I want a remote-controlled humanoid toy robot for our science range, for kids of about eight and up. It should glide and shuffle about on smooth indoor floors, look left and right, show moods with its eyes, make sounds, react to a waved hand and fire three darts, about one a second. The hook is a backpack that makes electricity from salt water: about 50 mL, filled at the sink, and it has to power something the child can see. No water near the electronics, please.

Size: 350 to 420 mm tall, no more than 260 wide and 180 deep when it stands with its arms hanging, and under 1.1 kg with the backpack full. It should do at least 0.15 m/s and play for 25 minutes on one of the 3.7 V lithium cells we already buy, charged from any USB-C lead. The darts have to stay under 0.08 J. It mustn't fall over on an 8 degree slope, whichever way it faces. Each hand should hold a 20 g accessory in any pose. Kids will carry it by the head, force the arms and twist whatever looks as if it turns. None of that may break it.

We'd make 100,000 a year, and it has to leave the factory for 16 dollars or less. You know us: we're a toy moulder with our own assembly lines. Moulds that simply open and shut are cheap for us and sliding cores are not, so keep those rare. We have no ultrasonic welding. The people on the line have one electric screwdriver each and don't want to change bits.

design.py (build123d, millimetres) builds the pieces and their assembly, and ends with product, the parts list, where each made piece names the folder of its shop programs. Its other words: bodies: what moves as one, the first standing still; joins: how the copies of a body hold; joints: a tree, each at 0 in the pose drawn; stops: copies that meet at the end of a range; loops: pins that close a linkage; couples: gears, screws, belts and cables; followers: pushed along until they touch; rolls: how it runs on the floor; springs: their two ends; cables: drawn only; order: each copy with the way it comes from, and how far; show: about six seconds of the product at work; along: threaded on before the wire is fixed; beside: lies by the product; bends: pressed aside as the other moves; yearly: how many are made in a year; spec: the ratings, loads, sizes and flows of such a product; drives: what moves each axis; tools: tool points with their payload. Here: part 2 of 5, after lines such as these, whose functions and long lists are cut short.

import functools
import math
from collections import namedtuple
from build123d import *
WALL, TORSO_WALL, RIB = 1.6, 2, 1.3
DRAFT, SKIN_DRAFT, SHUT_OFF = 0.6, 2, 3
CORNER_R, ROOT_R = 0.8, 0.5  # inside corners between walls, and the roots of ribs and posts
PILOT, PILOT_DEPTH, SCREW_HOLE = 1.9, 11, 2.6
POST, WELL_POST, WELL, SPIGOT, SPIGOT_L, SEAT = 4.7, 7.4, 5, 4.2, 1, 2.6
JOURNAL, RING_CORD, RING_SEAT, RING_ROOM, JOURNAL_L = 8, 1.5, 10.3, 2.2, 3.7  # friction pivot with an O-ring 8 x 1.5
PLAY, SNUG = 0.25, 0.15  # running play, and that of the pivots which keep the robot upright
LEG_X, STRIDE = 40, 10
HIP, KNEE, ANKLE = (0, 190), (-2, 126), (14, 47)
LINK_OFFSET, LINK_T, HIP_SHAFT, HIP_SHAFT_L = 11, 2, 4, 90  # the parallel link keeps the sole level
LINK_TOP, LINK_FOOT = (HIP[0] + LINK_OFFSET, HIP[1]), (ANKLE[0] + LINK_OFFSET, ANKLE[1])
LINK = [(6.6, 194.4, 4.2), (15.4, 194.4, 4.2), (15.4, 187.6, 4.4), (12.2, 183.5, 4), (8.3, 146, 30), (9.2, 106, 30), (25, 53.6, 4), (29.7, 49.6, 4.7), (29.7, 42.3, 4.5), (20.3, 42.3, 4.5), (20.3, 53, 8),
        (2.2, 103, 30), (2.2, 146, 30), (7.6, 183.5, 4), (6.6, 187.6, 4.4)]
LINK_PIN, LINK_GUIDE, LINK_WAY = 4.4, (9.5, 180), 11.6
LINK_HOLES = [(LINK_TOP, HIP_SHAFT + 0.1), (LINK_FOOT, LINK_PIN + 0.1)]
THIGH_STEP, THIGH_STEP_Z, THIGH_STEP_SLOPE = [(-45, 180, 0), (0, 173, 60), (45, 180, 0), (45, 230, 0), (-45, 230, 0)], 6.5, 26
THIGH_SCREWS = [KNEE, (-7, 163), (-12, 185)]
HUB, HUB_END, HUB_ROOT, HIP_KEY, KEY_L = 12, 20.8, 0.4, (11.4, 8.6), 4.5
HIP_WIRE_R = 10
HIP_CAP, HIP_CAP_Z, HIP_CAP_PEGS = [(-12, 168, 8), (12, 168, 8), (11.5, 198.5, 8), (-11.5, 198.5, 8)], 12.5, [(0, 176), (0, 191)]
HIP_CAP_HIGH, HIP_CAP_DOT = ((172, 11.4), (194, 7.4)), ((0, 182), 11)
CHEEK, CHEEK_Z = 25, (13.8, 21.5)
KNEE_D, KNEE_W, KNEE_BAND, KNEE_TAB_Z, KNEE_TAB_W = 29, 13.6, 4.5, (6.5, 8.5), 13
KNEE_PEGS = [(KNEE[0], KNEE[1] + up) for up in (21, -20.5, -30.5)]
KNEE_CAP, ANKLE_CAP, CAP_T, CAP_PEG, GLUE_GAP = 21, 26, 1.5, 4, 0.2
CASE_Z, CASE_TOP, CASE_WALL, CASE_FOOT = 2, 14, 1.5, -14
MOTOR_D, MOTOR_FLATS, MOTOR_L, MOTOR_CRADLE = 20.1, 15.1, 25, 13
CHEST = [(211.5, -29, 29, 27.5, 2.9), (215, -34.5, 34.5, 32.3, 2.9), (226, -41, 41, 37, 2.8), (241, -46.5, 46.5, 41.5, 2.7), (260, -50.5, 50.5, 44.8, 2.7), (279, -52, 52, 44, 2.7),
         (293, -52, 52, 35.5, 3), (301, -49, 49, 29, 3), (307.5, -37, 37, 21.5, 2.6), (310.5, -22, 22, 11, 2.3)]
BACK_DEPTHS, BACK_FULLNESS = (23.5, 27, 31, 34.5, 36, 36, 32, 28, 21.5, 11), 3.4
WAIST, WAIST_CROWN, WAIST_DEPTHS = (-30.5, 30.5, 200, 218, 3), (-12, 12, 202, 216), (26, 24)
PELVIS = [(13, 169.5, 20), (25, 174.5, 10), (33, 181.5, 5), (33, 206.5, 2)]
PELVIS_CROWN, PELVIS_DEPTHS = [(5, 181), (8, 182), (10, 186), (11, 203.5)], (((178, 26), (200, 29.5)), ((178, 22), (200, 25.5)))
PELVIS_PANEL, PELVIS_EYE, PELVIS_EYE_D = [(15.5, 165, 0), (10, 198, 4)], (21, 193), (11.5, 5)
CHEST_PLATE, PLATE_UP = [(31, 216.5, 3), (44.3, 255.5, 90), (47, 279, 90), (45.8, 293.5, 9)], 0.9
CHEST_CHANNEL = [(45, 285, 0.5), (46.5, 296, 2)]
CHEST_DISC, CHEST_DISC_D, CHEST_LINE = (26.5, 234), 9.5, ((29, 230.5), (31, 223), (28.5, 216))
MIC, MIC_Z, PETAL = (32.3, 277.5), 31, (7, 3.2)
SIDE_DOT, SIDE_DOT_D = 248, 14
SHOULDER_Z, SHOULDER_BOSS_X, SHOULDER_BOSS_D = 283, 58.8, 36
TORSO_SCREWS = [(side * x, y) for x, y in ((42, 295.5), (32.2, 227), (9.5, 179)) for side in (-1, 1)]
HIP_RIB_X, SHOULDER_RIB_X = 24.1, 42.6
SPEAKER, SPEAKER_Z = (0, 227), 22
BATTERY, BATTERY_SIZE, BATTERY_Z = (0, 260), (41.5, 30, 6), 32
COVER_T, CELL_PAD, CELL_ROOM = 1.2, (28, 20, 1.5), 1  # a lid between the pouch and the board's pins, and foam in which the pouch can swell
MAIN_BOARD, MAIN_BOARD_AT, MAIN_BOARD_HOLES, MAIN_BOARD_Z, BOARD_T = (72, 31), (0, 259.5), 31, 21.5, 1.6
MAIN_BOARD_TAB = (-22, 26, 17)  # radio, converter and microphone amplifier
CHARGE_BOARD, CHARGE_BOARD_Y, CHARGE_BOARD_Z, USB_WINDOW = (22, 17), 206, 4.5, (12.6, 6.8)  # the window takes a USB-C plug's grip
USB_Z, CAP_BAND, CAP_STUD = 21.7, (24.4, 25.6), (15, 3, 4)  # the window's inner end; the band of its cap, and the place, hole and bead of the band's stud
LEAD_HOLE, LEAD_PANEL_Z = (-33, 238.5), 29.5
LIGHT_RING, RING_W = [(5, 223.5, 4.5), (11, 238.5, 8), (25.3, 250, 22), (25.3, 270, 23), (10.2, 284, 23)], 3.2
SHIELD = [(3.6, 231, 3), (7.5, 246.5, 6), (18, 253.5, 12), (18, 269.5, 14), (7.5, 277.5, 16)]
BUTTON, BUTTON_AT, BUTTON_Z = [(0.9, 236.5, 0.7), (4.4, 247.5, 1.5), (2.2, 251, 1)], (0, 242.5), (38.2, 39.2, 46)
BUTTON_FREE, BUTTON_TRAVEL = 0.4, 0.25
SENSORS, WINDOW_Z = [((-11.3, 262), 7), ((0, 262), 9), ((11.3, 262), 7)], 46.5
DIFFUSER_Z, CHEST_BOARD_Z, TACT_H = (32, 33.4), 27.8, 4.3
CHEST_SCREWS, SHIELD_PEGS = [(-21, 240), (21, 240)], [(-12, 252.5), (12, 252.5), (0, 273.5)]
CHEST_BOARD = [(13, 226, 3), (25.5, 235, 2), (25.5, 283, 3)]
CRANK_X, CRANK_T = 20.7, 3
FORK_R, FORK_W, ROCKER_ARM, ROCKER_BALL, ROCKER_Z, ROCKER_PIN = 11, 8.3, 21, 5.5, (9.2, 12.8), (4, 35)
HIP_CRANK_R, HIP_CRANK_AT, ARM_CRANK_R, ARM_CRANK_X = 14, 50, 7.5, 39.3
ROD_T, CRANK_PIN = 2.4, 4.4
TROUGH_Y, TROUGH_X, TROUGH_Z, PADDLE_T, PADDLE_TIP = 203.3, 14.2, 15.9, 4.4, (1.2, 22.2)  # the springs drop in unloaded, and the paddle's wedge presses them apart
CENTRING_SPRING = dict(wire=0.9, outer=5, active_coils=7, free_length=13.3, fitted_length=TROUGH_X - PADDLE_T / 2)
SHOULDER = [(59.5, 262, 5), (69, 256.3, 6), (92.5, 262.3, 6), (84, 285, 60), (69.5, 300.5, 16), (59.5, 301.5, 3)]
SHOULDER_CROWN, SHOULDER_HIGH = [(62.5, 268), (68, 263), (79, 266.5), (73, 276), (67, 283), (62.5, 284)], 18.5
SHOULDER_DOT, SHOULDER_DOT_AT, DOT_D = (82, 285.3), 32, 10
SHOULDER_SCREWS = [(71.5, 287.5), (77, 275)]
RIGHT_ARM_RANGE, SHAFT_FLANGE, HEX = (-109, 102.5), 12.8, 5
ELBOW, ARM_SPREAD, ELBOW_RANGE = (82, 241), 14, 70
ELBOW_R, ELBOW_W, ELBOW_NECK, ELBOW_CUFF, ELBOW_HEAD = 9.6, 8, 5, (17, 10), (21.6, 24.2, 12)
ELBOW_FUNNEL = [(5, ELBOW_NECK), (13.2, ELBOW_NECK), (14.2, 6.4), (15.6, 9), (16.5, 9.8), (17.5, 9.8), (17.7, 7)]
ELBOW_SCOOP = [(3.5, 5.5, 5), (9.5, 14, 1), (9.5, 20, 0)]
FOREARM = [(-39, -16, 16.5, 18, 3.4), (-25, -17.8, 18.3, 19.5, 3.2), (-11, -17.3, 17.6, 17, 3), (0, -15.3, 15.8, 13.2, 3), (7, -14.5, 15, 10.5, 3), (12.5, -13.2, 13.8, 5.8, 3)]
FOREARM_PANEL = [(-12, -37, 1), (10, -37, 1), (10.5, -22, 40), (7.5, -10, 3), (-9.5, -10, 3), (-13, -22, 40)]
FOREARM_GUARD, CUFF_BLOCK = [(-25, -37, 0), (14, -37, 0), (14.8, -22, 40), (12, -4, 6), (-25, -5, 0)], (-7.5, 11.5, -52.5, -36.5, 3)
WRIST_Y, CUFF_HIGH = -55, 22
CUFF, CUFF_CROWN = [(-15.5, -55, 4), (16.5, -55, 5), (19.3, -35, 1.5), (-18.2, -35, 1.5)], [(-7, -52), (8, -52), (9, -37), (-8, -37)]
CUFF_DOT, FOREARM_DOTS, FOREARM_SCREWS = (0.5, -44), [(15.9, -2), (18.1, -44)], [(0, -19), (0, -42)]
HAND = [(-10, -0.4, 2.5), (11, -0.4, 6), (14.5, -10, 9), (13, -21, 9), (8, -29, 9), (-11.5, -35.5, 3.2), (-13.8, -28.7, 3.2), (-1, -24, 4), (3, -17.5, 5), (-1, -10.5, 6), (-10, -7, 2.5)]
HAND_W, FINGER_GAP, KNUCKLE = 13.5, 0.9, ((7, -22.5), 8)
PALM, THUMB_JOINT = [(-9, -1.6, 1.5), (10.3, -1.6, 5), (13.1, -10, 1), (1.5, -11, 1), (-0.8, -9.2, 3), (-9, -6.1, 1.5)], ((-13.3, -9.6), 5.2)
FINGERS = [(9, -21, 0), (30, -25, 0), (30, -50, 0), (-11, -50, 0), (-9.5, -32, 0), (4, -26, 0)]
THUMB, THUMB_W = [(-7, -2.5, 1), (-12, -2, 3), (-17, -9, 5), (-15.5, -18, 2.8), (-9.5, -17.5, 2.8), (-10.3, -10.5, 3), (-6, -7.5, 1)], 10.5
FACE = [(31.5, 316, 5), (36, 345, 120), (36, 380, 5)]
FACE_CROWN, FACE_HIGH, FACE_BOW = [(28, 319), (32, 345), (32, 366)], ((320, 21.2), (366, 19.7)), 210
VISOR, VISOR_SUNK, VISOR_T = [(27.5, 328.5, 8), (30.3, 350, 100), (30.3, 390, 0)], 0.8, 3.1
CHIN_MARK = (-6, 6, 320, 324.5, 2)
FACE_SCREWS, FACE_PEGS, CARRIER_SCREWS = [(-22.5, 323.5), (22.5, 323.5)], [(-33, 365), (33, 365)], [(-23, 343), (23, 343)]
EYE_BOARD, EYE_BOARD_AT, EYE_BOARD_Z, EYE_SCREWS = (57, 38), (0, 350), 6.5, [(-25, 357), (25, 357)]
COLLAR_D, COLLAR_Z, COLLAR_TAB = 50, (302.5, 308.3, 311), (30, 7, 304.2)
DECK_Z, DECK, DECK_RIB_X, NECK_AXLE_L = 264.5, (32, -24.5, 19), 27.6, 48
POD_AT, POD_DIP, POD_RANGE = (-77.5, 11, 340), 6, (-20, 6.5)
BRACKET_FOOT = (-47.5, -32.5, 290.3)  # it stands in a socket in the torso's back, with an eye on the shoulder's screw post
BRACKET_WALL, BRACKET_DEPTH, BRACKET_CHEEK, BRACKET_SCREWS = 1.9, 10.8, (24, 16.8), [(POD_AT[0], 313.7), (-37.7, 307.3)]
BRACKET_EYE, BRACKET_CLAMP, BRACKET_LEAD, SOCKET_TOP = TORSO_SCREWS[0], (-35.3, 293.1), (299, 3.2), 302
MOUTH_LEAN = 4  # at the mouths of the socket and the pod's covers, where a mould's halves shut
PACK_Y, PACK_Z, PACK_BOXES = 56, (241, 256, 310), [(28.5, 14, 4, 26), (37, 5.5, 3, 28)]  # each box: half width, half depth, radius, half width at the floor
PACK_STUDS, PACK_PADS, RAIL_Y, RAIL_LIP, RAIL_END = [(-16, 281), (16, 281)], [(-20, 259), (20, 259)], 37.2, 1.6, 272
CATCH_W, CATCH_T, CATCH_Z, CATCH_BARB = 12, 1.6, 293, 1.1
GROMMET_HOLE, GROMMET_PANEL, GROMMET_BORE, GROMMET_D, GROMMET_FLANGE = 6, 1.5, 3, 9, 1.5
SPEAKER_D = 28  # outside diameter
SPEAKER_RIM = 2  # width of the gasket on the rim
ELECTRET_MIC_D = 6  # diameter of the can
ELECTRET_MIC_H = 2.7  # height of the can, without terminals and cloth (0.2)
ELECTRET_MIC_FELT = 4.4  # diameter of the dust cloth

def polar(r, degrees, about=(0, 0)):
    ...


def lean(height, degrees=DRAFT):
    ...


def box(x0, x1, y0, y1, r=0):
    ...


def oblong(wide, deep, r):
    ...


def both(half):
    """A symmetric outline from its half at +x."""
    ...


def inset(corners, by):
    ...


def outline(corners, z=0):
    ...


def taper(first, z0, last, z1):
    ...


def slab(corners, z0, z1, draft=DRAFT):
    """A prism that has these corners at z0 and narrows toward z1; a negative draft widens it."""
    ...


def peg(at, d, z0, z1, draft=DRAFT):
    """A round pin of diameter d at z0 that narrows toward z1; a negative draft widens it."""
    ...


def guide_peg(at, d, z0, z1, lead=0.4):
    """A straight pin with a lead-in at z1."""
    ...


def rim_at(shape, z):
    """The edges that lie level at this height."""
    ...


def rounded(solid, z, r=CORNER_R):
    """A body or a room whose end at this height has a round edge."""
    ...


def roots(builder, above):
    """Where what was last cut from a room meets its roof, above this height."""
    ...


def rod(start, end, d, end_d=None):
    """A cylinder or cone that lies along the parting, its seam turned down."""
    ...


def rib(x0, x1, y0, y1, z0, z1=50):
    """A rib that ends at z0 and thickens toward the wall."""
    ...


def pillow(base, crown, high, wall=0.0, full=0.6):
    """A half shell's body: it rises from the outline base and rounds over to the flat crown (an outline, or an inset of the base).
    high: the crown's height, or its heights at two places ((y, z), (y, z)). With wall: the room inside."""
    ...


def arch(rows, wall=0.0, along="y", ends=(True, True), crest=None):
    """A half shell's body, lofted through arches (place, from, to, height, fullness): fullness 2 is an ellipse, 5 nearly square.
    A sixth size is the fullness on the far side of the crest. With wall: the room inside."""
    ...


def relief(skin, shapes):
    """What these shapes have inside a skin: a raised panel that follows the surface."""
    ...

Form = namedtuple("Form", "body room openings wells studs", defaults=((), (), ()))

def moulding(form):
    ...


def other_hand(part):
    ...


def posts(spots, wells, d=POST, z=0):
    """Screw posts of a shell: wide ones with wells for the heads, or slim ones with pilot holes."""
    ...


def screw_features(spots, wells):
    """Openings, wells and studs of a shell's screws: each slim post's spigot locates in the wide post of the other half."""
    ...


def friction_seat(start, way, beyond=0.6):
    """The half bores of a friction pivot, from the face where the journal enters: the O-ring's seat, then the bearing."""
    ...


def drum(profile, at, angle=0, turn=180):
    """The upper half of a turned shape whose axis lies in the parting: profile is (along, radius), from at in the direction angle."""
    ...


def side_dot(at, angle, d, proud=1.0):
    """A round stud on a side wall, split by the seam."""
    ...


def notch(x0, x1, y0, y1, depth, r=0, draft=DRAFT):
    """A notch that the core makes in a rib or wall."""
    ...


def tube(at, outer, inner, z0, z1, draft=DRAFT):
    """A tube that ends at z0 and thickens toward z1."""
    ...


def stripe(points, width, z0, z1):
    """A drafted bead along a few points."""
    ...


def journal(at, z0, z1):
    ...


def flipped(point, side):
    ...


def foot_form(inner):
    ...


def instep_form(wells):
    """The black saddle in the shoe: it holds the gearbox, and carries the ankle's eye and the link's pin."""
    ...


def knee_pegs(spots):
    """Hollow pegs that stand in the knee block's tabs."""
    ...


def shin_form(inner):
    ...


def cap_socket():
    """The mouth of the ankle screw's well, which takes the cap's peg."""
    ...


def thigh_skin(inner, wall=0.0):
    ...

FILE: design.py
def arc_slot(centre, r, middle, swing, d, z0, z1):
    """A slot in which a pin of diameter d swings to each side of the direction middle."""
    ends = [polar(r, middle + way * swing, centre) for way in (-1, 0, 1)]
    with BuildPart() as slot:
        with BuildSketch(Plane.XY.offset(z0)):
            SlotArc(Edge.make_three_point_arc(*ends), d)
        extrude(amount=z1 - z0)
    return slot.part


def keyed_end(at, key, z0, z1, play=0.0, draft=0):
    """A shaft's end with two flats; key is its diameter and its width across them at z0."""
    d, flats = (size + play for size in key)
    return peg(at, d, z0, z1, draft) & slab(box(at[0] - d, at[0] + d, at[1] - flats / 2, at[1] + flats / 2), z0, z1, draft)


@functools.cache
def thigh_form(inner):
    seats, wells, spigots = screw_features(THIGH_SCREWS, inner)
    step = lambda wall: slab(inset(THIGH_STEP, -wall * 0.62), THIGH_STEP_Z - wall, 32, -THIGH_STEP_SLOPE)
    cheek_d = CHEEK + 0.6 - 2 * lean(CHEEK_Z[0], 1)
    roof = CHEEK_Z[1] - CAP_T - RIB + inner  # of the cheek's room
    with BuildPart() as body:
        add(thigh_skin(inner))
        if inner:
            add(step(0), mode=Mode.SUBTRACT)
            fillet(rim_at(body, THIGH_STEP_Z).filter_by(lambda edge: edge.center().Y < THIGH_STEP[0][1]), CORNER_R + WALL)
            add(peg(HIP, HUB, THIGH_STEP_Z, HUB_END - KEY_L))
            fillet(rim_at(body, THIGH_STEP_Z).filter_by(lambda edge: edge.is_closed), HUB_ROOT)
            add(keyed_end(HIP, HIP_KEY, HUB_END - KEY_L, HUB_END, 0, DRAFT))
        with BuildPart() as cheek:
            add(peg(KNEE, cheek_d, *CHEEK_Z, 1))
            fillet(cheek.edges().group_by(Axis.Z)[-1], 1.5)
            add(peg(KNEE, cheek_d, CHEEK_Z[0], 0, -SHUT_OFF))  # the mould's halves shut on this slope, in the knee's opening
    with BuildPart() as room:
        add(thigh_skin(inner, WALL))
        if inner:
            add(step(WALL), mode=Mode.SUBTRACT)
            fillet(room.edges(Select.NEW), CORNER_R)
            add(slab(box(LINK_TOP[0] - 5.5, LINK_TOP[0] + 5.5, HIP[1] - 7.5, HIP[1] + 7.5, 4), THIGH_STEP_Z - 3, 40, -DRAFT), mode=Mode.SUBTRACT)  # pad round the stride's slot
            add(rounded(peg(HIP, HUB - 3.2, 0, HUB_END - KEY_L - WALL) - peg(HIP, POST, HUB_END - 10, HUB_END, -DRAFT), HUB_END - KEY_L - WALL, ROOT_R))
        else:
            add(rib(LINK_TOP[0] - 1, LINK_TOP[0] + 1, HIP[1] - 5, HIP[1] + 5, HIP_SHAFT_L / 2 - LEG_X + PLAY), mode=Mode.SUBTRACT)  # end stop of the hip shaft
            add([peg(at, 7, HIP_CAP_Z - 4, 40, -DRAFT) for at in HIP_CAP_PEGS], mode=Mode.SUBTRACT)
            add(slab(inset(HIP_CAP, -RIB), HIP_CAP_Z - WALL, 40, -DRAFT), mode=Mode.SUBTRACT)
        add(rounded(peg(KNEE, CHEEK - 3.4, 0, roof, 1), roof))
        add([*posts(THIGH_SCREWS[:1], inner, WELL_POST), *posts(THIGH_SCREWS[1:], inner), *knee_pegs(KNEE_PEGS[:1]), peg(LINK_GUIDE, 3, LINK_T / 2 + PLAY, 40, -DRAFT)], mode=Mode.SUBTRACT)
        if inner:
            fillet(roots(room, 0), ROOT_R)
    knee = peg(KNEE, KNEE_D + 1.6, -1, CHEEK_Z[0]) + slab(box(KNEE[0] - KNEE_TAB_W / 2 - 0.5, KNEE[0] + LINK_WAY + 0.5, KNEE[1], KNEE[1] + 17), -1, KNEE_TAB_Z[1] + 0.3)
    knee -= peg(KNEE, WELL_POST, 0, 45, -DRAFT)
    if inner:
        wells += [peg(HIP, PILOT, HUB_END, HUB_END - 8.5), arc_slot(HIP, HIP_WIRE_R, 90, STRIDE, 3.6, 4, 8),
                  arc_slot(HIP, LINK_OFFSET, 0, STRIDE - 0.7, HIP_SHAFT + 0.3, THIGH_STEP_Z - 3, THIGH_STEP_Z)]  # its ends stop the stride
    else:
        wells += [peg(KNEE, KNEE_CAP + 0.3, CHEEK_Z[1] - CAP_T, 30, -3), peg(KNEE, CAP_PEG, CHEEK_Z[1] - CAP_T, PILOT_DEPTH + WALL),
                  slab(inset(HIP_CAP, -0.3), HIP_CAP_Z, 30, -2), *(peg(at, CAP_PEG, HIP_CAP_Z, HIP_CAP_Z - 3, 0) for at in HIP_CAP_PEGS)]
    return Form(body.part, room.part, [*seats, knee], wells, spigots)


def knee_tabs():
    reach = KNEE[1] - KNEE_PEGS[2][1] + 5.5, KNEE_PEGS[0][1] - KNEE[1] + 5.5
    return box(-KNEE_TAB_W / 2, KNEE_TAB_W / 2, -reach[0], reach[1], 5)


def knee_form():
    """Half of the black knee barrel. Its tabs lock thigh and shin together; link and wires pass between them."""
    with BuildPart() as body:
        with BuildSketch(Plane.XZ):
            r = KNEE_D / 2
            Polygon((0, 0), (r + 0.5, 0), (r + 0.4, KNEE_BAND), (r - 0.1, KNEE_BAND + 0.3), (r - 0.3, KNEE_W - 0.6), (r - 0.9, KNEE_W), (0, KNEE_W), align=None)
        revolve(axis=Axis.Z)
        add(slab(knee_tabs(), *KNEE_TAB_Z, 1))
        fillet([e for e in rim_at(body, KNEE_TAB_Z[1]) if math.hypot(e.center().X, e.center().Y) < r], CORNER_R)  # the tabs' roots
    passage = notch(-LINK_WAY, LINK_WAY, -40, 31, KNEE_TAB_Z[0], draft=SHUT_OFF)
    holes = [peg((0, y - KNEE[1]), 6 + SNUG, KNEE_TAB_Z[0] - 1, 12, 0) for x, y in KNEE_PEGS]
    room = rounded(peg((0, 0), KNEE_D - 3, -0.5, KNEE_W - WALL, 1), KNEE_W - WALL)
    return Form(body.part, room, [passage], [peg((0, 0), WELL_POST + 0.4, KNEE_W - 2, 20, 0), *holes])


def make_knee_half():
    return moulding(knee_form())


def make_leg_link():
    """Bent to pass behind the knee's screw; it carries the moment that would tip the leg on its ankle."""
    with BuildPart() as link:
        with BuildSketch():
            add(Face(outline(LINK)))
            for at, d in LINK_HOLES:
                with Locations(at):
                    Circle(d / 2, mode=Mode.SUBTRACT)
        extrude(amount=LINK_T / 2, both=True)
    return link.part


def round_cap(d, socket):
    with BuildPart() as cap:
        add(peg((0, 0), d, 0, CAP_T + 0.8, 3))
        fillet(cap.edges().group_by(Axis.Z)[-1], 0.8)
        with BuildSketch(Plane.XY.offset(CAP_T + 0.8)):  # the ring round its middle
            Circle(d * 0.36)
            Circle(d * 0.36 - 1.2, mode=Mode.SUBTRACT)
        extrude(amount=-0.4, mode=Mode.SUBTRACT)
        add(peg((0, 0), socket - GLUE_GAP, 0, -3, 0))
        chamfer(cap.edges().group_by(Axis.Z)[0], 0.3)
        add(peg((0, 0), socket - 2.4, -3, 0, 1), mode=Mode.SUBTRACT)
    return cap.part


def make_knee_cap():
    return round_cap(KNEE_CAP, CAP_PEG)


def make_ankle_cap():
    return round_cap(ANKLE_CAP, cap_socket())


def hip_cap_form():
    with BuildPart() as body:
        add(pillow(HIP_CAP, 5, HIP_CAP_HIGH, full=0.65))
        add(relief(Pos(0, 0, 0.6) * body.part, [peg(*HIP_CAP_DOT, 7, 13, 5)]))
    with BuildPart() as room:
        add(pillow(HIP_CAP, 5, HIP_CAP_HIGH, WALL, 0.65))
        add([peg(at, CAP_PEG + 0.6, 0, 14, -DRAFT) for at in HIP_CAP_PEGS], mode=Mode.SUBTRACT)
    return Form(body.part, room.part, studs=[peg(at, CAP_PEG - GLUE_GAP, 0, -2.4, 0) for at in HIP_CAP_PEGS])


def make_hip_cap():
    return moulding(hip_cap_form())


def make_left_foot_outer():
    return moulding(foot_form(False))


def make_right_foot_inner():
    return moulding(foot_form(True))


def make_right_foot_outer():
    return other_hand(make_left_foot_outer())


def make_left_foot_inner():
    return other_hand(make_right_foot_inner())


def make_instep_left():
    return moulding(instep_form(True))


def make_instep_right():
    return other_hand(moulding(instep_form(False)))


def make_left_shin_outer():
    return moulding(shin_form(False))


def make_right_shin_inner():
    return moulding(shin_form(True))


def make_right_shin_outer():
    return other_hand(make_left_shin_outer())


def make_left_shin_inner():
    return other_hand(make_right_shin_inner())


def make_left_thigh_outer():
    return moulding(thigh_form(False))


def make_right_thigh_inner():
    return moulding(thigh_form(True))


def make_right_thigh_outer():
    return other_hand(make_left_thigh_outer())


def make_left_thigh_inner():
    return other_hand(make_right_thigh_inner())


# ================================================================ torso
@functools.cache
def chest_skin(front, wall=0.0):
    return arch(CHEST if front else [(*row[:3], depth, min(BACK_FULLNESS, row[4] + 0.7)) for row, depth in zip(CHEST, BACK_DEPTHS)], wall)


@functools.cache
def pelvis_skin(front, wall=0.0):
    crown = both([(*c, 0) for c in PELVIS_CROWN])
    return pillow(both(PELVIS), crown, PELVIS_DEPTHS[not front], wall, 0.68)


def torso_shell(front):
    """What front and back have alike: skin, shoulder bosses, bearing ribs and screw posts."""
    r, x = SHOULDER_BOSS_D / 2, SHOULDER_BOSS_X
    boss = [(40, r + 2.5), (x - 5.5, r + 1.2), (x - 4.8, r), (x - 1.7, r - 0.4), (x - 0.8, r - 1.6), (x, 3), (x + 0.6, 0.5)]
    hollow = drum([(38, r - 1), (x - 2.8, r - 2.6), (x - TORSO_WALL, 3)], (0, 0), 0, 360)
    hollow = hollow.fillet(TORSO_WALL / 2, hollow.edges().filter_by(GeomType.CIRCLE).sort_by(Axis.X)[1:2])
    with BuildPart() as body:
        add([chest_skin(front), pelvis_skin(front), pillow(box(*WAIST), box(*WAIST_CROWN), WAIST_DEPTHS[not front], full=0.72)])
        for angle in (0, 180):
            add(drum(boss, (0, SHOULDER_Z), angle))
        add([side_dot((side * 47.6, SIDE_DOT), 90 - side * 103, SIDE_DOT_D) for side in (-1, 1)])
    with BuildPart() as room:
        add([chest_skin(front, TORSO_WALL), pelvis_skin(front, TORSO_WALL), pillow(box(*WAIST), box(*WAIST_CROWN), WAIST_DEPTHS[not front], TORSO_WALL, 0.72)])
        for angle in (0, 180):
            add(Pos(0, SHOULDER_Z) * Rot(0, 0, angle) * hollow)
        for side in (-1, 1):
            add([rib(side * SHOULDER_RIB_X, side * (SHOULDER_RIB_X + RIB), SHOULDER_Z - 9, SHOULDER_Z + 12, 0),
                 rib(side * DECK_RIB_X, side * (DECK_RIB_X + RIB), DECK_Z + CASE_TOP - 3, DECK_Z + CASE_TOP + 5, abs(DECK[2 - front]) - 4)], mode=Mode.SUBTRACT)
            fillet(roots(room, 1), ROOT_R)
            add([rib(side * HIP_RIB_X, side * (HIP_RIB_X + RIB), 165, HIP[1] + 8.3, 0),
                 rib(side * (COLLAR_TAB[0] - 3.2), side * (COLLAR_TAB[0] - 3.2 + RIB), COLLAR_Z[0] - 3, 312, 0)], mode=Mode.SUBTRACT)
        add(posts(TORSO_SCREWS[2:], not front), mode=Mode.SUBTRACT)
        fillet(roots(room, 1), ROOT_R)
        add(posts(TORSO_SCREWS[:2], not front), mode=Mode.SUBTRACT)  # the shoulders' posts run into their ribs
    seats, wells, spigots = screw_features(TORSO_SCREWS, not front)
    openings = [*seats, rod((0, COLLAR_Z[0] - 0.2, 0), (0, 320, 0), COLLAR_D + 0.1)]
    hub = HUB + SNUG + 2 * lean(36 - LEG_X + THIGH_STEP_Z)  # its bore follows the draft of the thigh's hub
    for side in (-1, 1):
        openings += [rod((side * 22, HIP[1], 0), (side * 36, HIP[1], 0), hub - 2 * lean(14), hub), rod((side * 28, HIP[1] + HIP_WIRE_R, 0), (side * 36, HIP[1] + HIP_WIRE_R, 0), 3.6),
                     rod((side * 50, SHOULDER_Z, 0), (side * 62, SHOULDER_Z, 0), JOURNAL + PLAY), rod((side * 41, SHOULDER_Z, 0), (side * 46, SHOULDER_Z, 0), JOURNAL - 0.1),
                     notch(side * 24, side * (COLLAR_TAB[0] + 0.3), COLLAR_Z[0] - 0.1, COLLAR_TAB[2] + 0.1, COLLAR_TAB[1] + 0.1),
                     slab(box(side * DECK_RIB_X - 3, side * DECK_RIB_X + 3, DECK_Z + CASE_TOP - 0.1, DECK_Z + CASE_TOP + CASE_WALL + 0.1), 5, abs(DECK[2 - front]) - 1.9, 0)]
    return body.part, room.part, openings, wells, spigots


ROCKER_PIN_Z = HIP_SHAFT / 2 + 0.05 - LINK_OFFSET  # the pin's tip holds the hip shaft in its slots


def torso_front_form():
    skin, hollow, openings, wells, studs = torso_shell(True)
    petals = [Pos(*MIC) * Rot(0, 0, angle) * slab([(2, 0, 0.3), (2 + PETAL[0] * 0.6, -PETAL[1] * 0.62, 3), (2.6 + PETAL[0], 0, 0.9), (2 + PETAL[0] * 0.6, PETAL[1] * 0.62, 3)], 32, 46) for angle in (90, 210, 330)]
    bar = lambda side: Pos(*flipped(CHEST_DISC, side)) * Rot(0, 0, -20 * side) * slab(oblong(0.7, CHEST_DISC_D / 2 - 0.8, 0), 25, 45)
    with BuildPart() as body:
        add([skin, *relief(chest_skin(True, -PLATE_UP), [slab(both(CHEST_PLATE), 5, 50, 1)])])
        for side in (-1, 1):
            add(relief(chest_skin(True, -PLATE_UP - 0.7), [tube(flipped(CHEST_DISC, side), CHEST_DISC_D, CHEST_DISC_D - 2.4, 25, 45, -DRAFT) + stripe([flipped(p, side) for p in CHEST_LINE], 1.6, 20, 42) + bar(side)]))
            add(relief(pelvis_skin(True, -0.9), [peg(flipped(PELVIS_EYE, side), PELVIS_EYE_D[0] + 1.5, 15, 35, 4)]))
        add(relief(chest_skin(True, -PLATE_UP - 0.5), petals))
        add(relief(pelvis_skin(True, -0.6), [slab(both(PELVIS_PANEL), -1, 35, 1)]))
    with BuildPart() as room:
        add(hollow)
        add([*posts(CHEST_SCREWS, False, z=CHEST_BOARD_Z), *(peg(at, 8, DIFFUSER_Z[1], 45, -DRAFT) - peg(at, PILOT, CHEST_BOARD_Z, CHEST_BOARD_Z + PILOT_DEPTH) for at in CHEST_SCREWS)], mode=Mode.SUBTRACT)
        cup = peg(MIC, ELECTRET_MIC_D + GLUE_GAP, MIC_Z, MIC_Z + ELECTRET_MIC_H, 0) + peg(MIC, ELECTRET_MIC_FELT + 0.3, MIC_Z, 45)
        add(peg(MIC, ELECTRET_MIC_D + 2.4, MIC_Z, 45, -DRAFT) - cup, mode=Mode.SUBTRACT)  # the microphone's cup
        boss = ROCKER_Z[1] + SNUG  # of the rocker's pin
        add([peg(HIP, ROCKER_PIN[0] + 3.6, boss, 45, -DRAFT), rib(-7, 7, HIP[1] - 0.6, HIP[1] + 0.6, boss), rib(-0.8, 0.8, 168, HIP[1] + 7, boss)], mode=Mode.SUBTRACT)
        fillet(roots(room, 1), ROOT_R)
        spring = CENTRING_SPRING["outer"] / 2 + 0.2
        trough = box(-TROUGH_X - 0.05, TROUGH_X + 0.05, TROUGH_Y - spring, TROUGH_Y + spring)
        add(slab(inset(trough, -RIB), ROCKER_Z[1] + 0.25, 45, -DRAFT) - slab(trough, ROCKER_Z[1], 45) - notch(-4, 4, TROUGH_Y - 6, TROUGH_Y, PADDLE_TIP[1] + 0.4), mode=Mode.SUBTRACT)
        add(rib(-PADDLE_TIP[0] / 2, PADDLE_TIP[0] / 2, TROUGH_Y + spring - 0.7, TROUGH_Y + spring + 1, ROCKER_Z[1] + 0.25), mode=Mode.SUBTRACT)  # it keeps the springs apart for the wedge
        add([rib(x - 0.6, x + 0.6, TROUGH_Y - 3, TROUGH_Y + 3, TROUGH_Z + spring) for x in (-10, -5, 5, 10)], mode=Mode.SUBTRACT)
    openings.append(peg(HIP, ROCKER_PIN[0] + 0.05, ROCKER_Z[1], ROCKER_PIN_Z + ROCKER_PIN[1], 0))
    wells += [slab(inset(both(LIGHT_RING), -0.1), DIFFUSER_Z[1] + 0.1, 50, -DRAFT), peg(MIC, 1.8, MIC_Z + 4, 50, -1)]
    wells += (slab(both(CHEST_CHANNEL), 17, 50, -1) - slab(inset(both(CHEST_PLATE), 0.1), 5, 51, 1) - chest_skin(True, 0.6)).solids()  # channel over the chest plate, with a pocket at each corner
    wells += [peg(flipped(PELVIS_EYE, side), PELVIS_EYE_D[1], 15, 35, -1) - pelvis_skin(True, 0.7) for side in (-1, 1)]
    return Form(body.part, room.part, openings, wells, studs)


COVER_Z = BATTERY_Z - BATTERY_SIZE[2] - CELL_ROOM
SOCKET_Z = POD_AT[1] + BRACKET_DEPTH
USB_Y = CHARGE_BOARD_Y + BOARD_T + 1.65
USB_MOUTH = box(-USB_WINDOW[0] / 2, USB_WINDOW[0] / 2, USB_Y - USB_WINDOW[1] / 2, USB_Y + USB_WINDOW[1] / 2, 1.8)

def torso_back_form():
    """Seen from behind: its x is the robot's -x."""
    skin, hollow, openings, wells, studs = torso_shell(False)
    (long, wide, thick), by, hole = BATTERY_SIZE, BATTERY[1], flipped(LEAD_HOLE, -1)
    (outer, inner, sole), eye, clamp = BRACKET_FOOT, flipped(BRACKET_EYE, -1), flipped(BRACKET_CLAMP, -1)
    socket = lambda top, by: inset([(-inner, sole, 2), (-outer, sole, 5), (-outer, top, 2), (-inner, top, 2)], -0.03 - lean(POD_AT[1]) - by)
    mouth_y, deep = SOCKET_TOP - TORSO_WALL, SOCKET_Z + TORSO_WALL
    pad_z = PACK_Y - PACK_BOXES[0][1] + lean(PACK_Z[2] - PACK_PADS[0][1] - 2) - 0.05
    with BuildPart() as body:
        add([skin, taper(socket(mouth_y, TORSO_WALL), 0, inset(socket(mouth_y - lean(deep, MOUTH_LEAN - SKIN_DRAFT), TORSO_WALL), lean(deep, SKIN_DRAFT)), deep)])
        add([*(peg(at, 6.4, RAIL_Y, 30, -3) + peg(at, SPIGOT, RAIL_Y, RAIL_Y + RAIL_LIP) for at in PACK_STUDS), *(peg(at, 3.4, pad_z, 30, -3) for at in PACK_PADS)])  # the backpack's studs and pads
        add(slab(box(-CATCH_W / 2 - 1, CATCH_W / 2 + 1, CATCH_Z + CATCH_BARB - 0.25, CATCH_Z + CATCH_BARB + RIB, 0.5), RAIL_Y + 0.1, 25, -DRAFT))  # the ledge for its catch
        add([slab(box(x - 5, x + 5, RAIL_END - WALL, RAIL_END - 0.08, 0.5), RAIL_Y + 3, 33, -DRAFT) for x, _ in PACK_STUDS])  # and the shelves that its rails stand on
        add(peg(hole, GROMMET_D + 3.6, LEAD_PANEL_Z, 20, -3))  # a flat panel for the grommet
    with BuildPart() as room:
        add(hollow)
        add(slab(socket(320, RIB - 0.2), 0, 45, -DRAFT) - slab(socket(330, 0), -1, 45), mode=Mode.SUBTRACT)  # the bracket's socket
        fillet(roots(room, 1).filter_by(lambda edge: edge.center().X < -inner - 1 or edge.center().Y < sole - 1 and edge.center().X < SHOULDER_RIB_X - 1), ROOT_R)
        add([peg(eye, WELL_POST + 3, SOCKET_Z, 45, -DRAFT), peg(clamp, WELL_POST, SOCKET_Z, 45, -DRAFT)], mode=Mode.SUBTRACT)
        add(peg(hole, GROMMET_D + 3.2, LEAD_PANEL_Z - GROMMET_PANEL, 45, -DRAFT), mode=Mode.SUBTRACT)
        add(peg(hole, GROMMET_D + 1, LEAD_PANEL_Z - GROMMET_PANEL, 20, -DRAFT))
        motor_end = DECK_Z + CASE_Z - MOTOR_L - 0.2
        add(rib(-21.3, -20, motor_end - 10, motor_end, 0), mode=Mode.SUBTRACT)  # stop under the head's motor
        add([peg(at, POST, RAIL_Y + RAIL_LIP - 8.5, 45, -DRAFT) for at in PACK_STUDS], mode=Mode.SUBTRACT)
        add(posts([(side * MAIN_BOARD_HOLES, MAIN_BOARD_AT[1]) for side in (-1, 1)], False, z=MAIN_BOARD_Z), mode=Mode.SUBTRACT)
        add([rib(x - 0.6, x + 0.6, by - wide / 2, by + wide / 2, BATTERY_Z) for x in (-12, 0, 12)], mode=Mode.SUBTRACT)  # the battery's bed
        fillet(roots(room, 1), ROOT_R)
        add([rib(-8, 8, by + way * (wide / 2 + 0.6), by + way * (wide / 2 + 0.6 + RIB), COVER_Z) for way in (-1, 1)], mode=Mode.SUBTRACT)
        add([rib(way * (long / 2 + 1), way * (long / 2 + 1 + RIB), by - 12, by - 4, COVER_Z) for way in (-1, 1)], mode=Mode.SUBTRACT)
        fillet(roots(room, 1), ROOT_R)
        add(tube(SPEAKER, SPEAKER_D + 0.6, SPEAKER_D - 2 * SPEAKER_RIM + 0.6, SPEAKER_Z, 45), mode=Mode.SUBTRACT)
        fillet(roots(room, 1), ROOT_R)
        half = CHARGE_BOARD[0] / 2
        slot = slab(box(-half - 0.05, half + 0.05, CHARGE_BOARD_Y - 0.05, CHARGE_BOARD_Y + BOARD_T + 0.05), CHARGE_BOARD_Z + CHARGE_BOARD[1], 0, -DRAFT)
        add([rib(side * (half - 1), side * (half + 1.5), CHARGE_BOARD_Y - 1.5, CHARGE_BOARD_Y + BOARD_T + 1.5, CHARGE_BOARD_Z + 8) - slot for side in (-1, 1)], mode=Mode.SUBTRACT)
        add(posts([(0, CHARGE_BOARD_Y - 2.5)], False, 4.4, CHARGE_BOARD_Z), mode=Mode.SUBTRACT)
    mouth = HIP_SHAFT / 2 + 0.02 + lean(LINK_OFFSET + 1, SHUT_OFF)  # the hip shaft lies snug at the bottom of these slots
    openings += [slab(box(side * 29 - 7, side * 29 + 7, HIP[1] - mouth, HIP[1] + mouth), -1, LINK_OFFSET + HIP_SHAFT / 2 + 0.05, SHUT_OFF) for side in (-1, 1)]
    lead, lead_d = BRACKET_LEAD
    openings += [slab(socket(315, 0.02), -1, SOCKET_Z) - peg(eye, WELL_POST, 0, 45, -DRAFT), notch(-inner - 3, -inner + 1, lead - lead_d / 2, lead + lead_d / 2, POD_AT[1] + lead_d),
                 peg(clamp, SCREW_HOLE, SOCKET_Z, SOCKET_Z + TORSO_WALL, 0)]
    wells += [*(peg(at, PILOT, RAIL_Y + RAIL_LIP, RAIL_Y + RAIL_LIP - 7) for at in PACK_STUDS), peg(clamp, WELL, SOCKET_Z + TORSO_WALL, 45, -DRAFT),
              peg(hole, GROMMET_D + 1, LEAD_PANEL_Z, 40, -2), peg(hole, GROMMET_HOLE, LEAD_PANEL_Z - GROMMET_PANEL, LEAD_PANEL_Z, 0),
              slab(USB_MOUTH, USB_Z, 32, -5), peg((CAP_STUD[0], USB_Y), CAP_STUD[1], USB_Z - 2, 26, -DRAFT)]
    wells += [slab(box(-w, w, SPEAKER[1] + y - 1, SPEAKER[1] + y + 1, 0.9), SPEAKER_Z + 2, 40, -1) for y, w in ((-8, 6), (-4, 9), (0, 10), (4, 9), (8, 6))]  # grille
    return Form(body.part, room.part, openings, wells, studs)


def make_torso_front():
    return moulding(torso_front_form())


def make_torso_back():
    return moulding(torso_back_form())


def make_socket_cap():
    """It wedges in the charging socket's window. One end of its band is the grip; at the other a stud catches behind the wall, and the open cap turns aside on it."""
    (x, hole, bead), (low, high) = CAP_STUD, CAP_BAND
    with BuildPart() as cap:
        add(slab(inset(USB_MOUTH, -0.05), USB_Z, high, -5))
        add(slab(inset(USB_MOUTH, 1.2), USB_Z, low - 0.4), mode=Mode.SUBTRACT)
        add(slab(box(-10.5, x + 2.5, USB_Y - 2, USB_Y + 2, 1.9), low, high, 0))
        add([peg((x, USB_Y), hole + 0.1, high - 0.4, USB_Z - 1, 0), peg((x, USB_Y), bead, USB_Z - 0.6, USB_Z - 2.4, 20)])
    return cap.part


def make_cell_cover():
    """It lies on the walls of the cell's bed, and the main board holds its sleeves down. z runs toward the board."""
    (long, wide, _), sleeves = BATTERY_SIZE, [(side * MAIN_BOARD_HOLES, MAIN_BOARD_AT[1] - BATTERY[1]) for side in (-1, 1)]
    top = COVER_Z - MAIN_BOARD_Z - 0.05
    with BuildPart() as cover:
        add(slab(both([(long / 2 + 2.4, -wide / 2 - 2, 2), (long / 2 + 2.4, -10, 2), (MAIN_BOARD_HOLES + 4.2, -4.5, 4), (MAIN_BOARD_HOLES + 4.2, 3.5, 4), (long / 2 + 2.4, 9, 2), (long / 2 + 2.4, wide / 2 + 2, 2)]), 0, COVER_T, 1))
        add([peg(at, POST + 2.4, COVER_T, top) for at in sleeves])
        add([peg(at, POST + 0.3, 0, top) for at in sleeves], mode=Mode.SUBTRACT)
    return cover.part


def make_light_ring():
    """The clear ring round the sensor shield; its back plate spreads the light of the chest board's lamps."""
    ring, (z0, z1) = both(LIGHT_RING), DIFFUSER_Z
    with BuildPart() as piece:
        add(relief(chest_skin(True, -PLATE_UP - 0.4), [slab(ring, z1, 50, 1) - slab(inset(ring, RING_W), z1, 50, -1)]))
        add([slab(inset(ring, -0.8), z0, z1, 0), slab(box(CHEST_SCREWS[0][0], CHEST_SCREWS[1][0], CHEST_SCREWS[0][1] - 2, CHEST_SCREWS[0][1] + 8), z0, z1, 0)])
        add([peg(at, 8, z1, CHEST_BOARD_Z + 0.1) for at in CHEST_SCREWS])
        add([peg(at, POST + 0.4, CHEST_BOARD_Z, z1, -DRAFT) for at in CHEST_SCREWS], mode=Mode.SUBTRACT)
        add([peg(at, d - 2, z0, z1, 0) for at, d in [*SENSORS, (BUTTON_AT, 7)]], mode=Mode.SUBTRACT)
        add([peg(at, 2.7, z0, z1, 0) for at in SHIELD_PEGS], mode=Mode.SUBTRACT)
    return piece.part


def sensor_shield_form():
    """Its z = 0 lies on the light ring's plate."""
    edge, floor = inset(both(LIGHT_RING), RING_W + 0.1), DIFFUSER_Z[1]
    with BuildPart() as body:
        add(relief(chest_skin(True, -PLATE_UP - 0.2), [slab(edge, floor, 50, 1)]))
        add(relief(chest_skin(True, -PLATE_UP - 2), [slab(inset(both(SHIELD), -0.5), floor + 1, 50, 4)]))
    with BuildPart() as room:
        add(relief(chest_skin(True, 0.2), [slab(inset(edge, 1.2), floor - 0.5, 50, 1)]))
        add([peg(at, d + 2, floor + 1.3, 50, -1) for at, d in SENSORS], mode=Mode.SUBTRACT)
        add([slab(inset(both(BUTTON), -1.3), BUTTON_Z[1] + BUTTON_FREE, 50, -DRAFT), *(peg(at, 3.6, floor, 50, -DRAFT) for at in SHIELD_PEGS)], mode=Mode.SUBTRACT)
    wells = [*(peg(at, d + 0.15, floor + 1.3, 50, -DRAFT) for at, d in SENSORS), slab(inset(both(BUTTON), -0.2), BUTTON_Z[1] + BUTTON_FREE, 50, -DRAFT)]
    studs = [guide_peg(at, 2.4, floor, DIFFUSER_Z[0] - 0.6) for at in SHIELD_PEGS]
    down = Pos(0, 0, -floor)
    return Form(down * body.part, down * room.part, (), [down * s for s in wells], [down * s for s in studs])


def make_sensor_shield():
    return moulding(sensor_shield_form())


def make_window_strip():
    floor = DIFFUSER_Z[1]
    with BuildPart() as strip:
        add(slab(box(-16, 16, SENSORS[0][0][1] - 5.5, SENSORS[0][0][1] + 5.5, 5), floor, floor + 1.2, 0))
        add([peg(at, d, floor + 1.2, WINDOW_Z - abs(at[0]) * 0.03) for at, d in SENSORS])
        fillet([e for e in strip.edges().filter_by(GeomType.CIRCLE) if e.center().Z > WINDOW_Z - 1], 1)
        add([peg(at, d - 2.3, floor, WINDOW_Z - 1.6) for at, d in SENSORS], mode=Mode.SUBTRACT)
    return strip.part


def make_power_button():
    low, flange, top = BUTTON_Z
    with BuildPart() as button:
        add(relief(chest_skin(True, -PLATE_UP - 2.6), [slab(both(BUTTON), flange, top + 3)]))
        add(slab(inset(both(BUTTON), -0.9), low, flange, 0))
        add(peg(BUTTON_AT, 3, low, CHEST_BOARD_Z + TACT_H))
        add(slab(both([(2.1, BUTTON_AT[1] + 2, 0.6), (3, 247.4, 1), (1.5, 249.8, 0.6)]), low, top - 1.1), mode=Mode.SUBTRACT)
    return button.part


def bare_board(corners, holes):
    with BuildPart() as board:
        with BuildSketch():
            add(Face(outline(corners)))
            for at, d in holes:
                with Locations(at):
                    Circle(d / 2, mode=Mode.SUBTRACT)
        extrude(amount=BOARD_T)
    return board.part


def centred(size, r=2):
    return box(-size[0] / 2, size[0] / 2, -size[1] / 2, size[1] / 2, r)


def main_outline():
    (wide, high), (left, right, tab) = (size / 2 for size in MAIN_BOARD), MAIN_BOARD_TAB
    return [(-wide, -high, 2), (wide, -high, 2), (wide, high, 2), (right, high, 1.5), (right, high + tab, 2), (left, high + tab, 2), (left, high, 1.5), (-wide, high, 2)]


BOARDS = {
    "main": (main_outline(), [((side * MAIN_BOARD_HOLES, 0), SCREW_HOLE) for side in (-1, 1)]),
    "chest": ([(x, y - SENSORS[1][0][1], r) for x, y, r in both(CHEST_BOARD)], [((x, y - SENSORS[1][0][1]), SCREW_HOLE) for x, y in CHEST_SCREWS]),
    "eye": (centred(EYE_BOARD, 4), [((x, y - EYE_BOARD_AT[1]), SCREW_HOLE) for x, y in EYE_SCREWS]),
    "charge": (centred(CHARGE_BOARD, 1), []),
}


def make_main_board():
    return bare_board(*BOARDS["main"])


def make_chest_board():
    return bare_board(*BOARDS["chest"])


def make_eye_board():
    return bare_board(*BOARDS["eye"])


def make_charge_board():
    return bare_board(*BOARDS["charge"])


# ================================================================ linkage
HIP_PIN = polar(HIP_CRANK_R, HIP_CRANK_AT, HIP)
ARM_PIN = (-ARM_CRANK_R, SHOULDER_Z)
ROD_L, ROD_CRANK = math.dist(HIP_PIN, ARM_PIN), ARM_CRANK_X - CRANK_X


def crank_pin(at):
    return peg(at, CRANK_PIN, CRANK_T, CRANK_T + ROD_T + 2 * PLAY, 0)


def make_left_hip_crank():
    """Seen from the middle of the robot. Its fork takes the rocker's ball, its pin the arm's rod."""
    pin, slot = flipped(polar(HIP_CRANK_R, HIP_CRANK_AT), -1), (ROCKER_BALL + SNUG) / 2
    with BuildPart() as crank:
        with BuildSketch():
            SlotArc(Edge.make_line((0, 0), pin), 7)
        extrude(amount=CRANK_T)
        add(slab([(-FORK_W, -FORK_W, FORK_W), (FORK_R - 3, -FORK_W, 6), (FORK_R + 3, -5.5, 1), (FORK_R + 3, 5.5, 1), (FORK_R - 3, FORK_W, 6), (-FORK_W, FORK_W, FORK_W)], 0, KEY_L))
        add(slab(box(FORK_R - slot - 0.4, FORK_R + 6, -slot, slot, 2), 0, KEY_L, 0), mode=Mode.SUBTRACT)
        add([crank_pin(pin), peg((0, 0), HUB + 2, KEY_L, KEY_L + RIB, 1)])
        add([keyed_end((0, 0), HIP_KEY, 0, KEY_L, 0.02, DRAFT), peg((0, 0), SCREW_HOLE, 0, 9, 0), peg(pin, PILOT, 7, 0)], mode=Mode.SUBTRACT)
    return crank.part


def make_right_hip_crank():
    return other_hand(make_left_hip_crank())


def make_arm_crank():
    pin = (ARM_CRANK_R, 0)
    with BuildPart() as crank:
        with BuildSketch():
            Circle(5.5)
            SlotArc(Edge.make_line((0, 0), pin), 6.5)
            RegularPolygon(HEX / 2 + 0.05, 6, major_radius=False, mode=Mode.SUBTRACT)
        extrude(amount=CRANK_T)
        add(crank_pin(pin))
        add(peg(pin, PILOT, 7, 0), mode=Mode.SUBTRACT)
    return crank.part


def rod_line():
    """The arm rod seen from its edge: it is cranked outward, past the head's gearbox."""
    return [(-4, 0), (14, 0), (ROD_L - 22, ROD_CRANK), (ROD_L + 4, ROD_CRANK)]


def make_arm_rod():
    with BuildPart() as link:
        add(slab(box(0, ROD_L, -2.5, 2.5), -ROD_T, ROD_CRANK + ROD_T))
        for x, z in ((0, 0), (ROD_L, ROD_CRANK)):
            add(peg((x, 0), 7.4, z - ROD_T, z + ROD_T))
            add(peg((x, 0), CRANK_PIN + 0.2, z - ROD_T, z + ROD_T, 0), mode=Mode.SUBTRACT)
        with BuildSketch(Plane.XZ):
            back = [(ROD_L + 4, ROD_CRANK), (ROD_L - 7, ROD_CRANK), (ROD_L - 11, ROD_CRANK + 1), *((x, z + 1) for x, z in rod_line()[2:0:-1]), (9, 1), (5, 0), (-4, 0)]  # 1 thicker between the eyes
            Polygon(*((x, z - ROD_T / 2) for x, z in rod_line()), *((x, z + ROD_T / 2) for x, z in back), align=None)
        extrude(amount=10, both=True, mode=Mode.INTERSECT)
    return link.part


def make_rocker():
    """A see-saw between the hip cranks. Its paddle stands between the two centring springs, and its head covers them."""
    half, up = (ROCKER_Z[1] - ROCKER_Z[0]) / 2, TROUGH_Y - HIP[1]
    with BuildPart() as rocker:
        with BuildSketch():
            add(Face(outline(both([(5, -6.5, 4), (ROCKER_ARM - 4, -3.8, 2), (ROCKER_ARM - 2.2, -2.05, 0.8), (ROCKER_ARM - 0.2, -2.05, 0), (ROCKER_ARM - 0.2, 2.05, 0), (ROCKER_ARM - 2.2, 2.05, 0.8),
                                   (ROCKER_ARM - 4, 3.8, 2), (3.5, 6.5, 2), (3.5, up - 2.5, 1), (12, up - 2.5, 1), (12, up + 2, 1)]))))
        extrude(amount=half, both=True)
        sleeve = HIP_SHAFT / 2 + PLAY - LINK_OFFSET - FORK_R
        add(peg((0, 0), ROCKER_PIN[0] + 3.4, -half, sleeve))
        add(peg((0, 0), ROCKER_PIN[0] + 0.1, half, sleeve, -DRAFT), mode=Mode.SUBTRACT)
        with Locations((-ROCKER_ARM, 0), (ROCKER_ARM, 0)):
            Sphere(ROCKER_BALL / 2)
        paddle, shoulder = box(-PADDLE_T / 2, PADDLE_T / 2, up - 4.5, up + 1.5), TROUGH_Z + 2.3 - FORK_R
        add([slab(paddle, half, shoulder), taper(inset(paddle, lean(shoulder - half)), shoulder, box(-PADDLE_TIP[0] / 2, PADDLE_TIP[0] / 2, up - 3, up + 1.3), PADDLE_TIP[1] - FORK_R)])
    return rocker.part


def coil(spring):
    with BuildPart() as piece:
        Cylinder(spring["outer"] / 2, spring["fitted_length"], align=(Align.CENTER, Align.CENTER, Align.MIN))
        Hole(spring["outer"] / 2 - spring["wire"])
    return piece.part


def make_centring_spring():
    return coil(CENTRING_SPRING)


# ================================================================ arms
SHOULDER_FACE = SHOULDER[0][0]
SHAFT_FLANGE_X = SHOULDER_FACE + JOURNAL_L + PLAY


def make_shoulder_shaft():
    """z = 0 is the inner face of its flange. The arm slips on it, so that a hand can't overload the rods."""
    reach = SHAFT_FLANGE_X - ARM_CRANK_X - CRANK_T
    with BuildPart() as shaft:
        with BuildSketch():
            Circle(SHAFT_FLANGE / 2)
        extrude(amount=-2)
        add(peg((0, 0), JOURNAL + 0.08, 0, reach))
        with BuildSketch(Plane.XY.offset(reach)):
            RegularPolygon(HEX / 2, 6, major_radius=False)
        extrude(amount=CRANK_T)
        add([peg((0, 0), 4.8, -2, reach - 4, 1), peg((0, 0), PILOT, reach + CRANK_T, reach - 5)], mode=Mode.SUBTRACT)
    return shaft.part


@functools.cache
def shoulder_form(back):
    seats, wells, spigots = screw_features(SHOULDER_SCREWS, back)
    tilted, (head0, head1, _) = Pos(*ELBOW) * Rot(0, 0, ARM_SPREAD), ELBOW_HEAD
    with BuildPart() as body:
        add(pillow(SHOULDER, SHOULDER_CROWN, SHOULDER_HIGH))
        add(side_dot(SHOULDER_DOT, SHOULDER_DOT_AT, DOT_D + 2))
    with BuildPart() as room:
        add(pillow(SHOULDER, SHOULDER_CROWN, SHOULDER_HIGH, WALL))
        add(rib(SHOULDER_FACE - 1, SHOULDER_FACE + JOURNAL_L - 0.15, SHOULDER_Z - 7, SHOULDER_Z + 7, 0), mode=Mode.SUBTRACT)  # the friction pivot's boss
        add([tilted * rib(-14, 14, head0 - 2.8, head0 - 0.15, 0), tilted * rib(-5, 5, head1 + 0.15, head1 + 0.15 + RIB, 0)], mode=Mode.SUBTRACT)
        add(posts(SHOULDER_SCREWS, back), mode=Mode.SUBTRACT)
    elbow = tilted * notch(-ELBOW_W - 0.15, ELBOW_W + 0.15, 12, head0 + 0.3, ELBOW_CUFF[1] + 0.15)
    return Form(body.part, room.part, [*seats, friction_seat((SHOULDER_FACE, SHOULDER_Z, 0), (1, 0, 0)), elbow], wells, spigots)


def elbow_form():
    """Half of the black elbow link, about the elbow's axis."""
    (head0, head1, head), (cuff, cuff_w), r = ELBOW_HEAD, ELBOW_CUFF, ELBOW_R
    with BuildPart() as body:
        add(peg((0, 0), 2 * r, 0, ELBOW_W, 1))
        add(slab(both([(cuff_w, cuff, 0.5), (cuff_w, head0, 0.2), (head, head0, 0.4), (head, head1, 0.4)]), 0, ELBOW_W, 1))  # the head that the shoulder holds
        add([journal((0, 0), ELBOW_W, ELBOW_W + JOURNAL_L + PLAY), drum(ELBOW_FUNNEL, (0, 0), 90)])
    with BuildPart() as room:
        add([peg((0, 0), 2 * (r - WALL), -0.5, ELBOW_W - WALL, 1), peg((0, 0), JOURNAL - 3, 0, ELBOW_W + 2.4)])
        add(drum([(4, 2), (4.2, ELBOW_NECK - WALL), (14.4, ELBOW_NECK - WALL), (cuff - 0.1, 6), (cuff + 2.5, 6), (cuff + 2.7, 2)], (0, 0), 90, 360))
        add(slab(box(WALL - cuff_w, cuff_w - WALL, cuff + 1.5, head1 - WALL, 1), -0.5, ELBOW_W - WALL, 1))
    return Form(body.part, room.part)


def make_elbow_half():
    return moulding(elbow_form())


@functools.cache
def forearm_form(back):
    seats, wells, spigots = screw_features(FOREARM_SCREWS, back)
    ends, inner = (False, True), ELBOW_W + PLAY
    with BuildPart() as body:
        add([arch(FOREARM, ends=ends), pillow(CUFF, CUFF_CROWN, CUFF_HIGH, full=0.52)])
        add([side_dot(at, angle, DOT_D - 1.5) for at, angle in zip(FOREARM_DOTS, (8, -6))])
        add(relief(arch(FOREARM, -0.45, ends=ends), [slab(FOREARM_GUARD, -1, 25, 2)]))
        if not back:
            add(relief(arch(FOREARM, -1, ends=ends), [slab(FOREARM_PANEL, 8, 25, 2)]))
            add(relief(pillow(CUFF, CUFF_CROWN, CUFF_HIGH + 0.7, full=0.52), [slab(box(*CUFF_BLOCK), 12, 25, 2)]))
            add(peg(CUFF_DOT, DOT_D, CUFF_HIGH - 1, CUFF_HIGH + 1.4, 20))
    with BuildPart() as room:
        add([arch(FOREARM, WALL, ends=ends), pillow(CUFF, CUFF_CROWN, CUFF_HIGH, WALL, 0.52)])
        add([rib(side * (inner + 0.15), side * (inner + JOURNAL_L - 0.4), -7.5, 15, 0, 25) for side in (-1, 1)], mode=Mode.SUBTRACT)
        add(rib(-7, 7, WRIST_Y - 1, WRIST_Y + JOURNAL_L - 0.1, 0), mode=Mode.SUBTRACT)
        add(posts(FOREARM_SCREWS, back), mode=Mode.SUBTRACT)
    slope = math.tan(math.radians(90 - ELBOW_RANGE))
    start = -ELBOW_NECK / math.sin(math.radians(ELBOW_RANGE))
    half = ELBOW_NECK + PLAY
    if back:  # the slot's ends stop the elbow
        slot = rod((0, 0, -PLAY), (0, 20, -PLAY), 2 * half)
    else:
        slot = taper(box(-half - 0.2, half + 0.2, start - slope, 20, half), -1, box(-half, half, start + 18 * slope, 19, half - 0.1), 18)
        wells.append(slab(both(ELBOW_SCOOP), 3, 18, -SHUT_OFF))
    pivots = [friction_seat((side * inner, 0, 0), (side, 0, 0)) for side in (-1, 1)]
    return Form(body.part, room.part, [*seats, slot, *pivots, friction_seat((0, WRIST_Y, 0), (0, 1, 0))], wells, spigots)


def hand_pockets():
    """What the core takes out of the hand from behind."""
    return [slab(inset(HAND, 2), -HAND_W - 1, HAND_W - 2, 0.6), slab([(-14.9, -9.3, 2), (-11.5, -4.3, 0.5), (-10.6, -4.5, 0.3), (-12.1, -10, 2), (-11.5, -15.8, 1), (-13.9, -15.8, 1)], -1, THUMB_W - 2, 1),
            slab(box(-1.6, 1.6, 0.2, JOURNAL_L + 0.6, 1), -9, 2.4, 1)]


def make_left_hand():
    """An open grip: four fingers in one curve, the thumb, and the wrist's peg."""
    with BuildPart() as hand:
        for side in (-1, 1):
            add(slab(HAND, 0, side * (HAND_W - 1.2), 1))
            add(taper(inset(HAND, lean(HAND_W - 1.2, 1)), side * (HAND_W - 1.2), inset(HAND, 1.1), side * HAND_W))
        add([slab(THUMB, 0, THUMB_W, 1.5), peg(*KNUCKLE, HAND_W - 1, HAND_W + 0.9, 12)])
        add([slab(PALM, HAND_W - 0.2, HAND_W + 0.7, 20), peg(*THUMB_JOINT, THUMB_W - 0.5, THUMB_W + 0.8, 12)])
        plate = [(11, -4, 0), (13.6, -4, 0.5), (15.8, -10, 8), (14.9, -18, 0.5), (12.3, -18, 0), (13, -10, 0)]
        add([slab(plate, 0, side * 9, 1) for side in (-1, 1)])  # the plate on the back of the hand
        for z in (-HAND_W / 2, 0, HAND_W / 2):  # grooves between the fingers
            flanks = [taper(inset(HAND, 0.9), z + way * 0.15, inset(HAND, -0.3), z + way * FINGER_GAP) for way in (-1, 1)]
            add(slab(FINGERS, z - FINGER_GAP, z + FINGER_GAP, 0) - [slab(inset(HAND, 0.9), z - 0.15, z + 0.15, 0), *flanks], mode=Mode.SUBTRACT)
        add(drum([(-1, JOURNAL / 2), (JOURNAL_L + PLAY, JOURNAL / 2), (JOURNAL_L + PLAY + 0.05, 6), (JOURNAL_L + 2.1, 6), (JOURNAL_L + 2.3, 1)], (0, 0), 90, 360))
        add(hand_pockets(), mode=Mode.SUBTRACT)
    return hand.part


def make_right_hand():
    return other_hand(make_left_hand())


def make_left_shoulder_front():
    return moulding(shoulder_form(False))


def make_right_shoulder_back():
    return moulding(shoulder_form(True))


def make_right_shoulder_front():
    return other_hand(make_left_shoulder_front())


def make_left_shoulder_back():
    return other_hand(make_right_shoulder_back())


def make_left_forearm_front():
    return moulding(forearm_form(False))


def make_right_forearm_back():
    return moulding(forearm_form(True))


def make_right_forearm_front():
    return other_hand(make_left_forearm_front())


def make_left_forearm_back():
    return other_hand(make_right_forearm_back())


# ================================================================ head and neck
@functools.cache
def face_skin(wall=0.0):
    """The face is bowed from side to side."""
    ends = [Vector(0, y, face_height(0, y) - FACE_BOW) for y in (300, 390)]
    bow = rod(*ends, 2 * (FACE_BOW - wall - 0.2))
    return (pillow(both(FACE), both([(*c, 0) for c in FACE_CROWN]), FACE_HIGH, wall, 0.62) & bow).solid()


def face_height(x, y):
    (y0, z0), (y1, z1) = FACE_HIGH
    return z0 + (z1 - z0) * (y - y0) / (y1 - y0) - x * x / (2 * FACE_BOW)


def face_frame_form():
    spigots = screw_features(FACE_SCREWS, False)[2]
    with BuildPart() as body:
        add(face_skin())
    with BuildPart() as room:
        add(face_skin(WALL))
        add([*posts(FACE_SCREWS, False), *(peg(at, 3.6, 0, 25, -DRAFT) for at in FACE_PEGS)], mode=Mode.SUBTRACT)
    mark = slab(box(*CHIN_MARK), 12, 25, -1) - Pos(0, 0, -0.6) * face_skin()
    return Form(body.part, room.part, [slab(inset(both(VISOR), -0.15), -1, 25)], [mark], [*spigots, *(guide_peg(at, 2.2 - SNUG, 0, -2.7) for at in FACE_PEGS)])


def make_face_frame():
    return moulding(face_frame_form())


def visor_form():
    window = both(VISOR)
    with BuildPart() as body:
        add(relief(face_skin(VISOR_SUNK), [slab(window, 0, 25)]))
        add(relief(face_skin(WALL + 0.1), [slab(inset(window, -1.2), 0, 25) - [peg(at, 4.4, -1, 26, -DRAFT) for at in FACE_PEGS]]))
    return Form(body.part, face_skin(VISOR_T))


def make_visor():
    return moulding(visor_form())
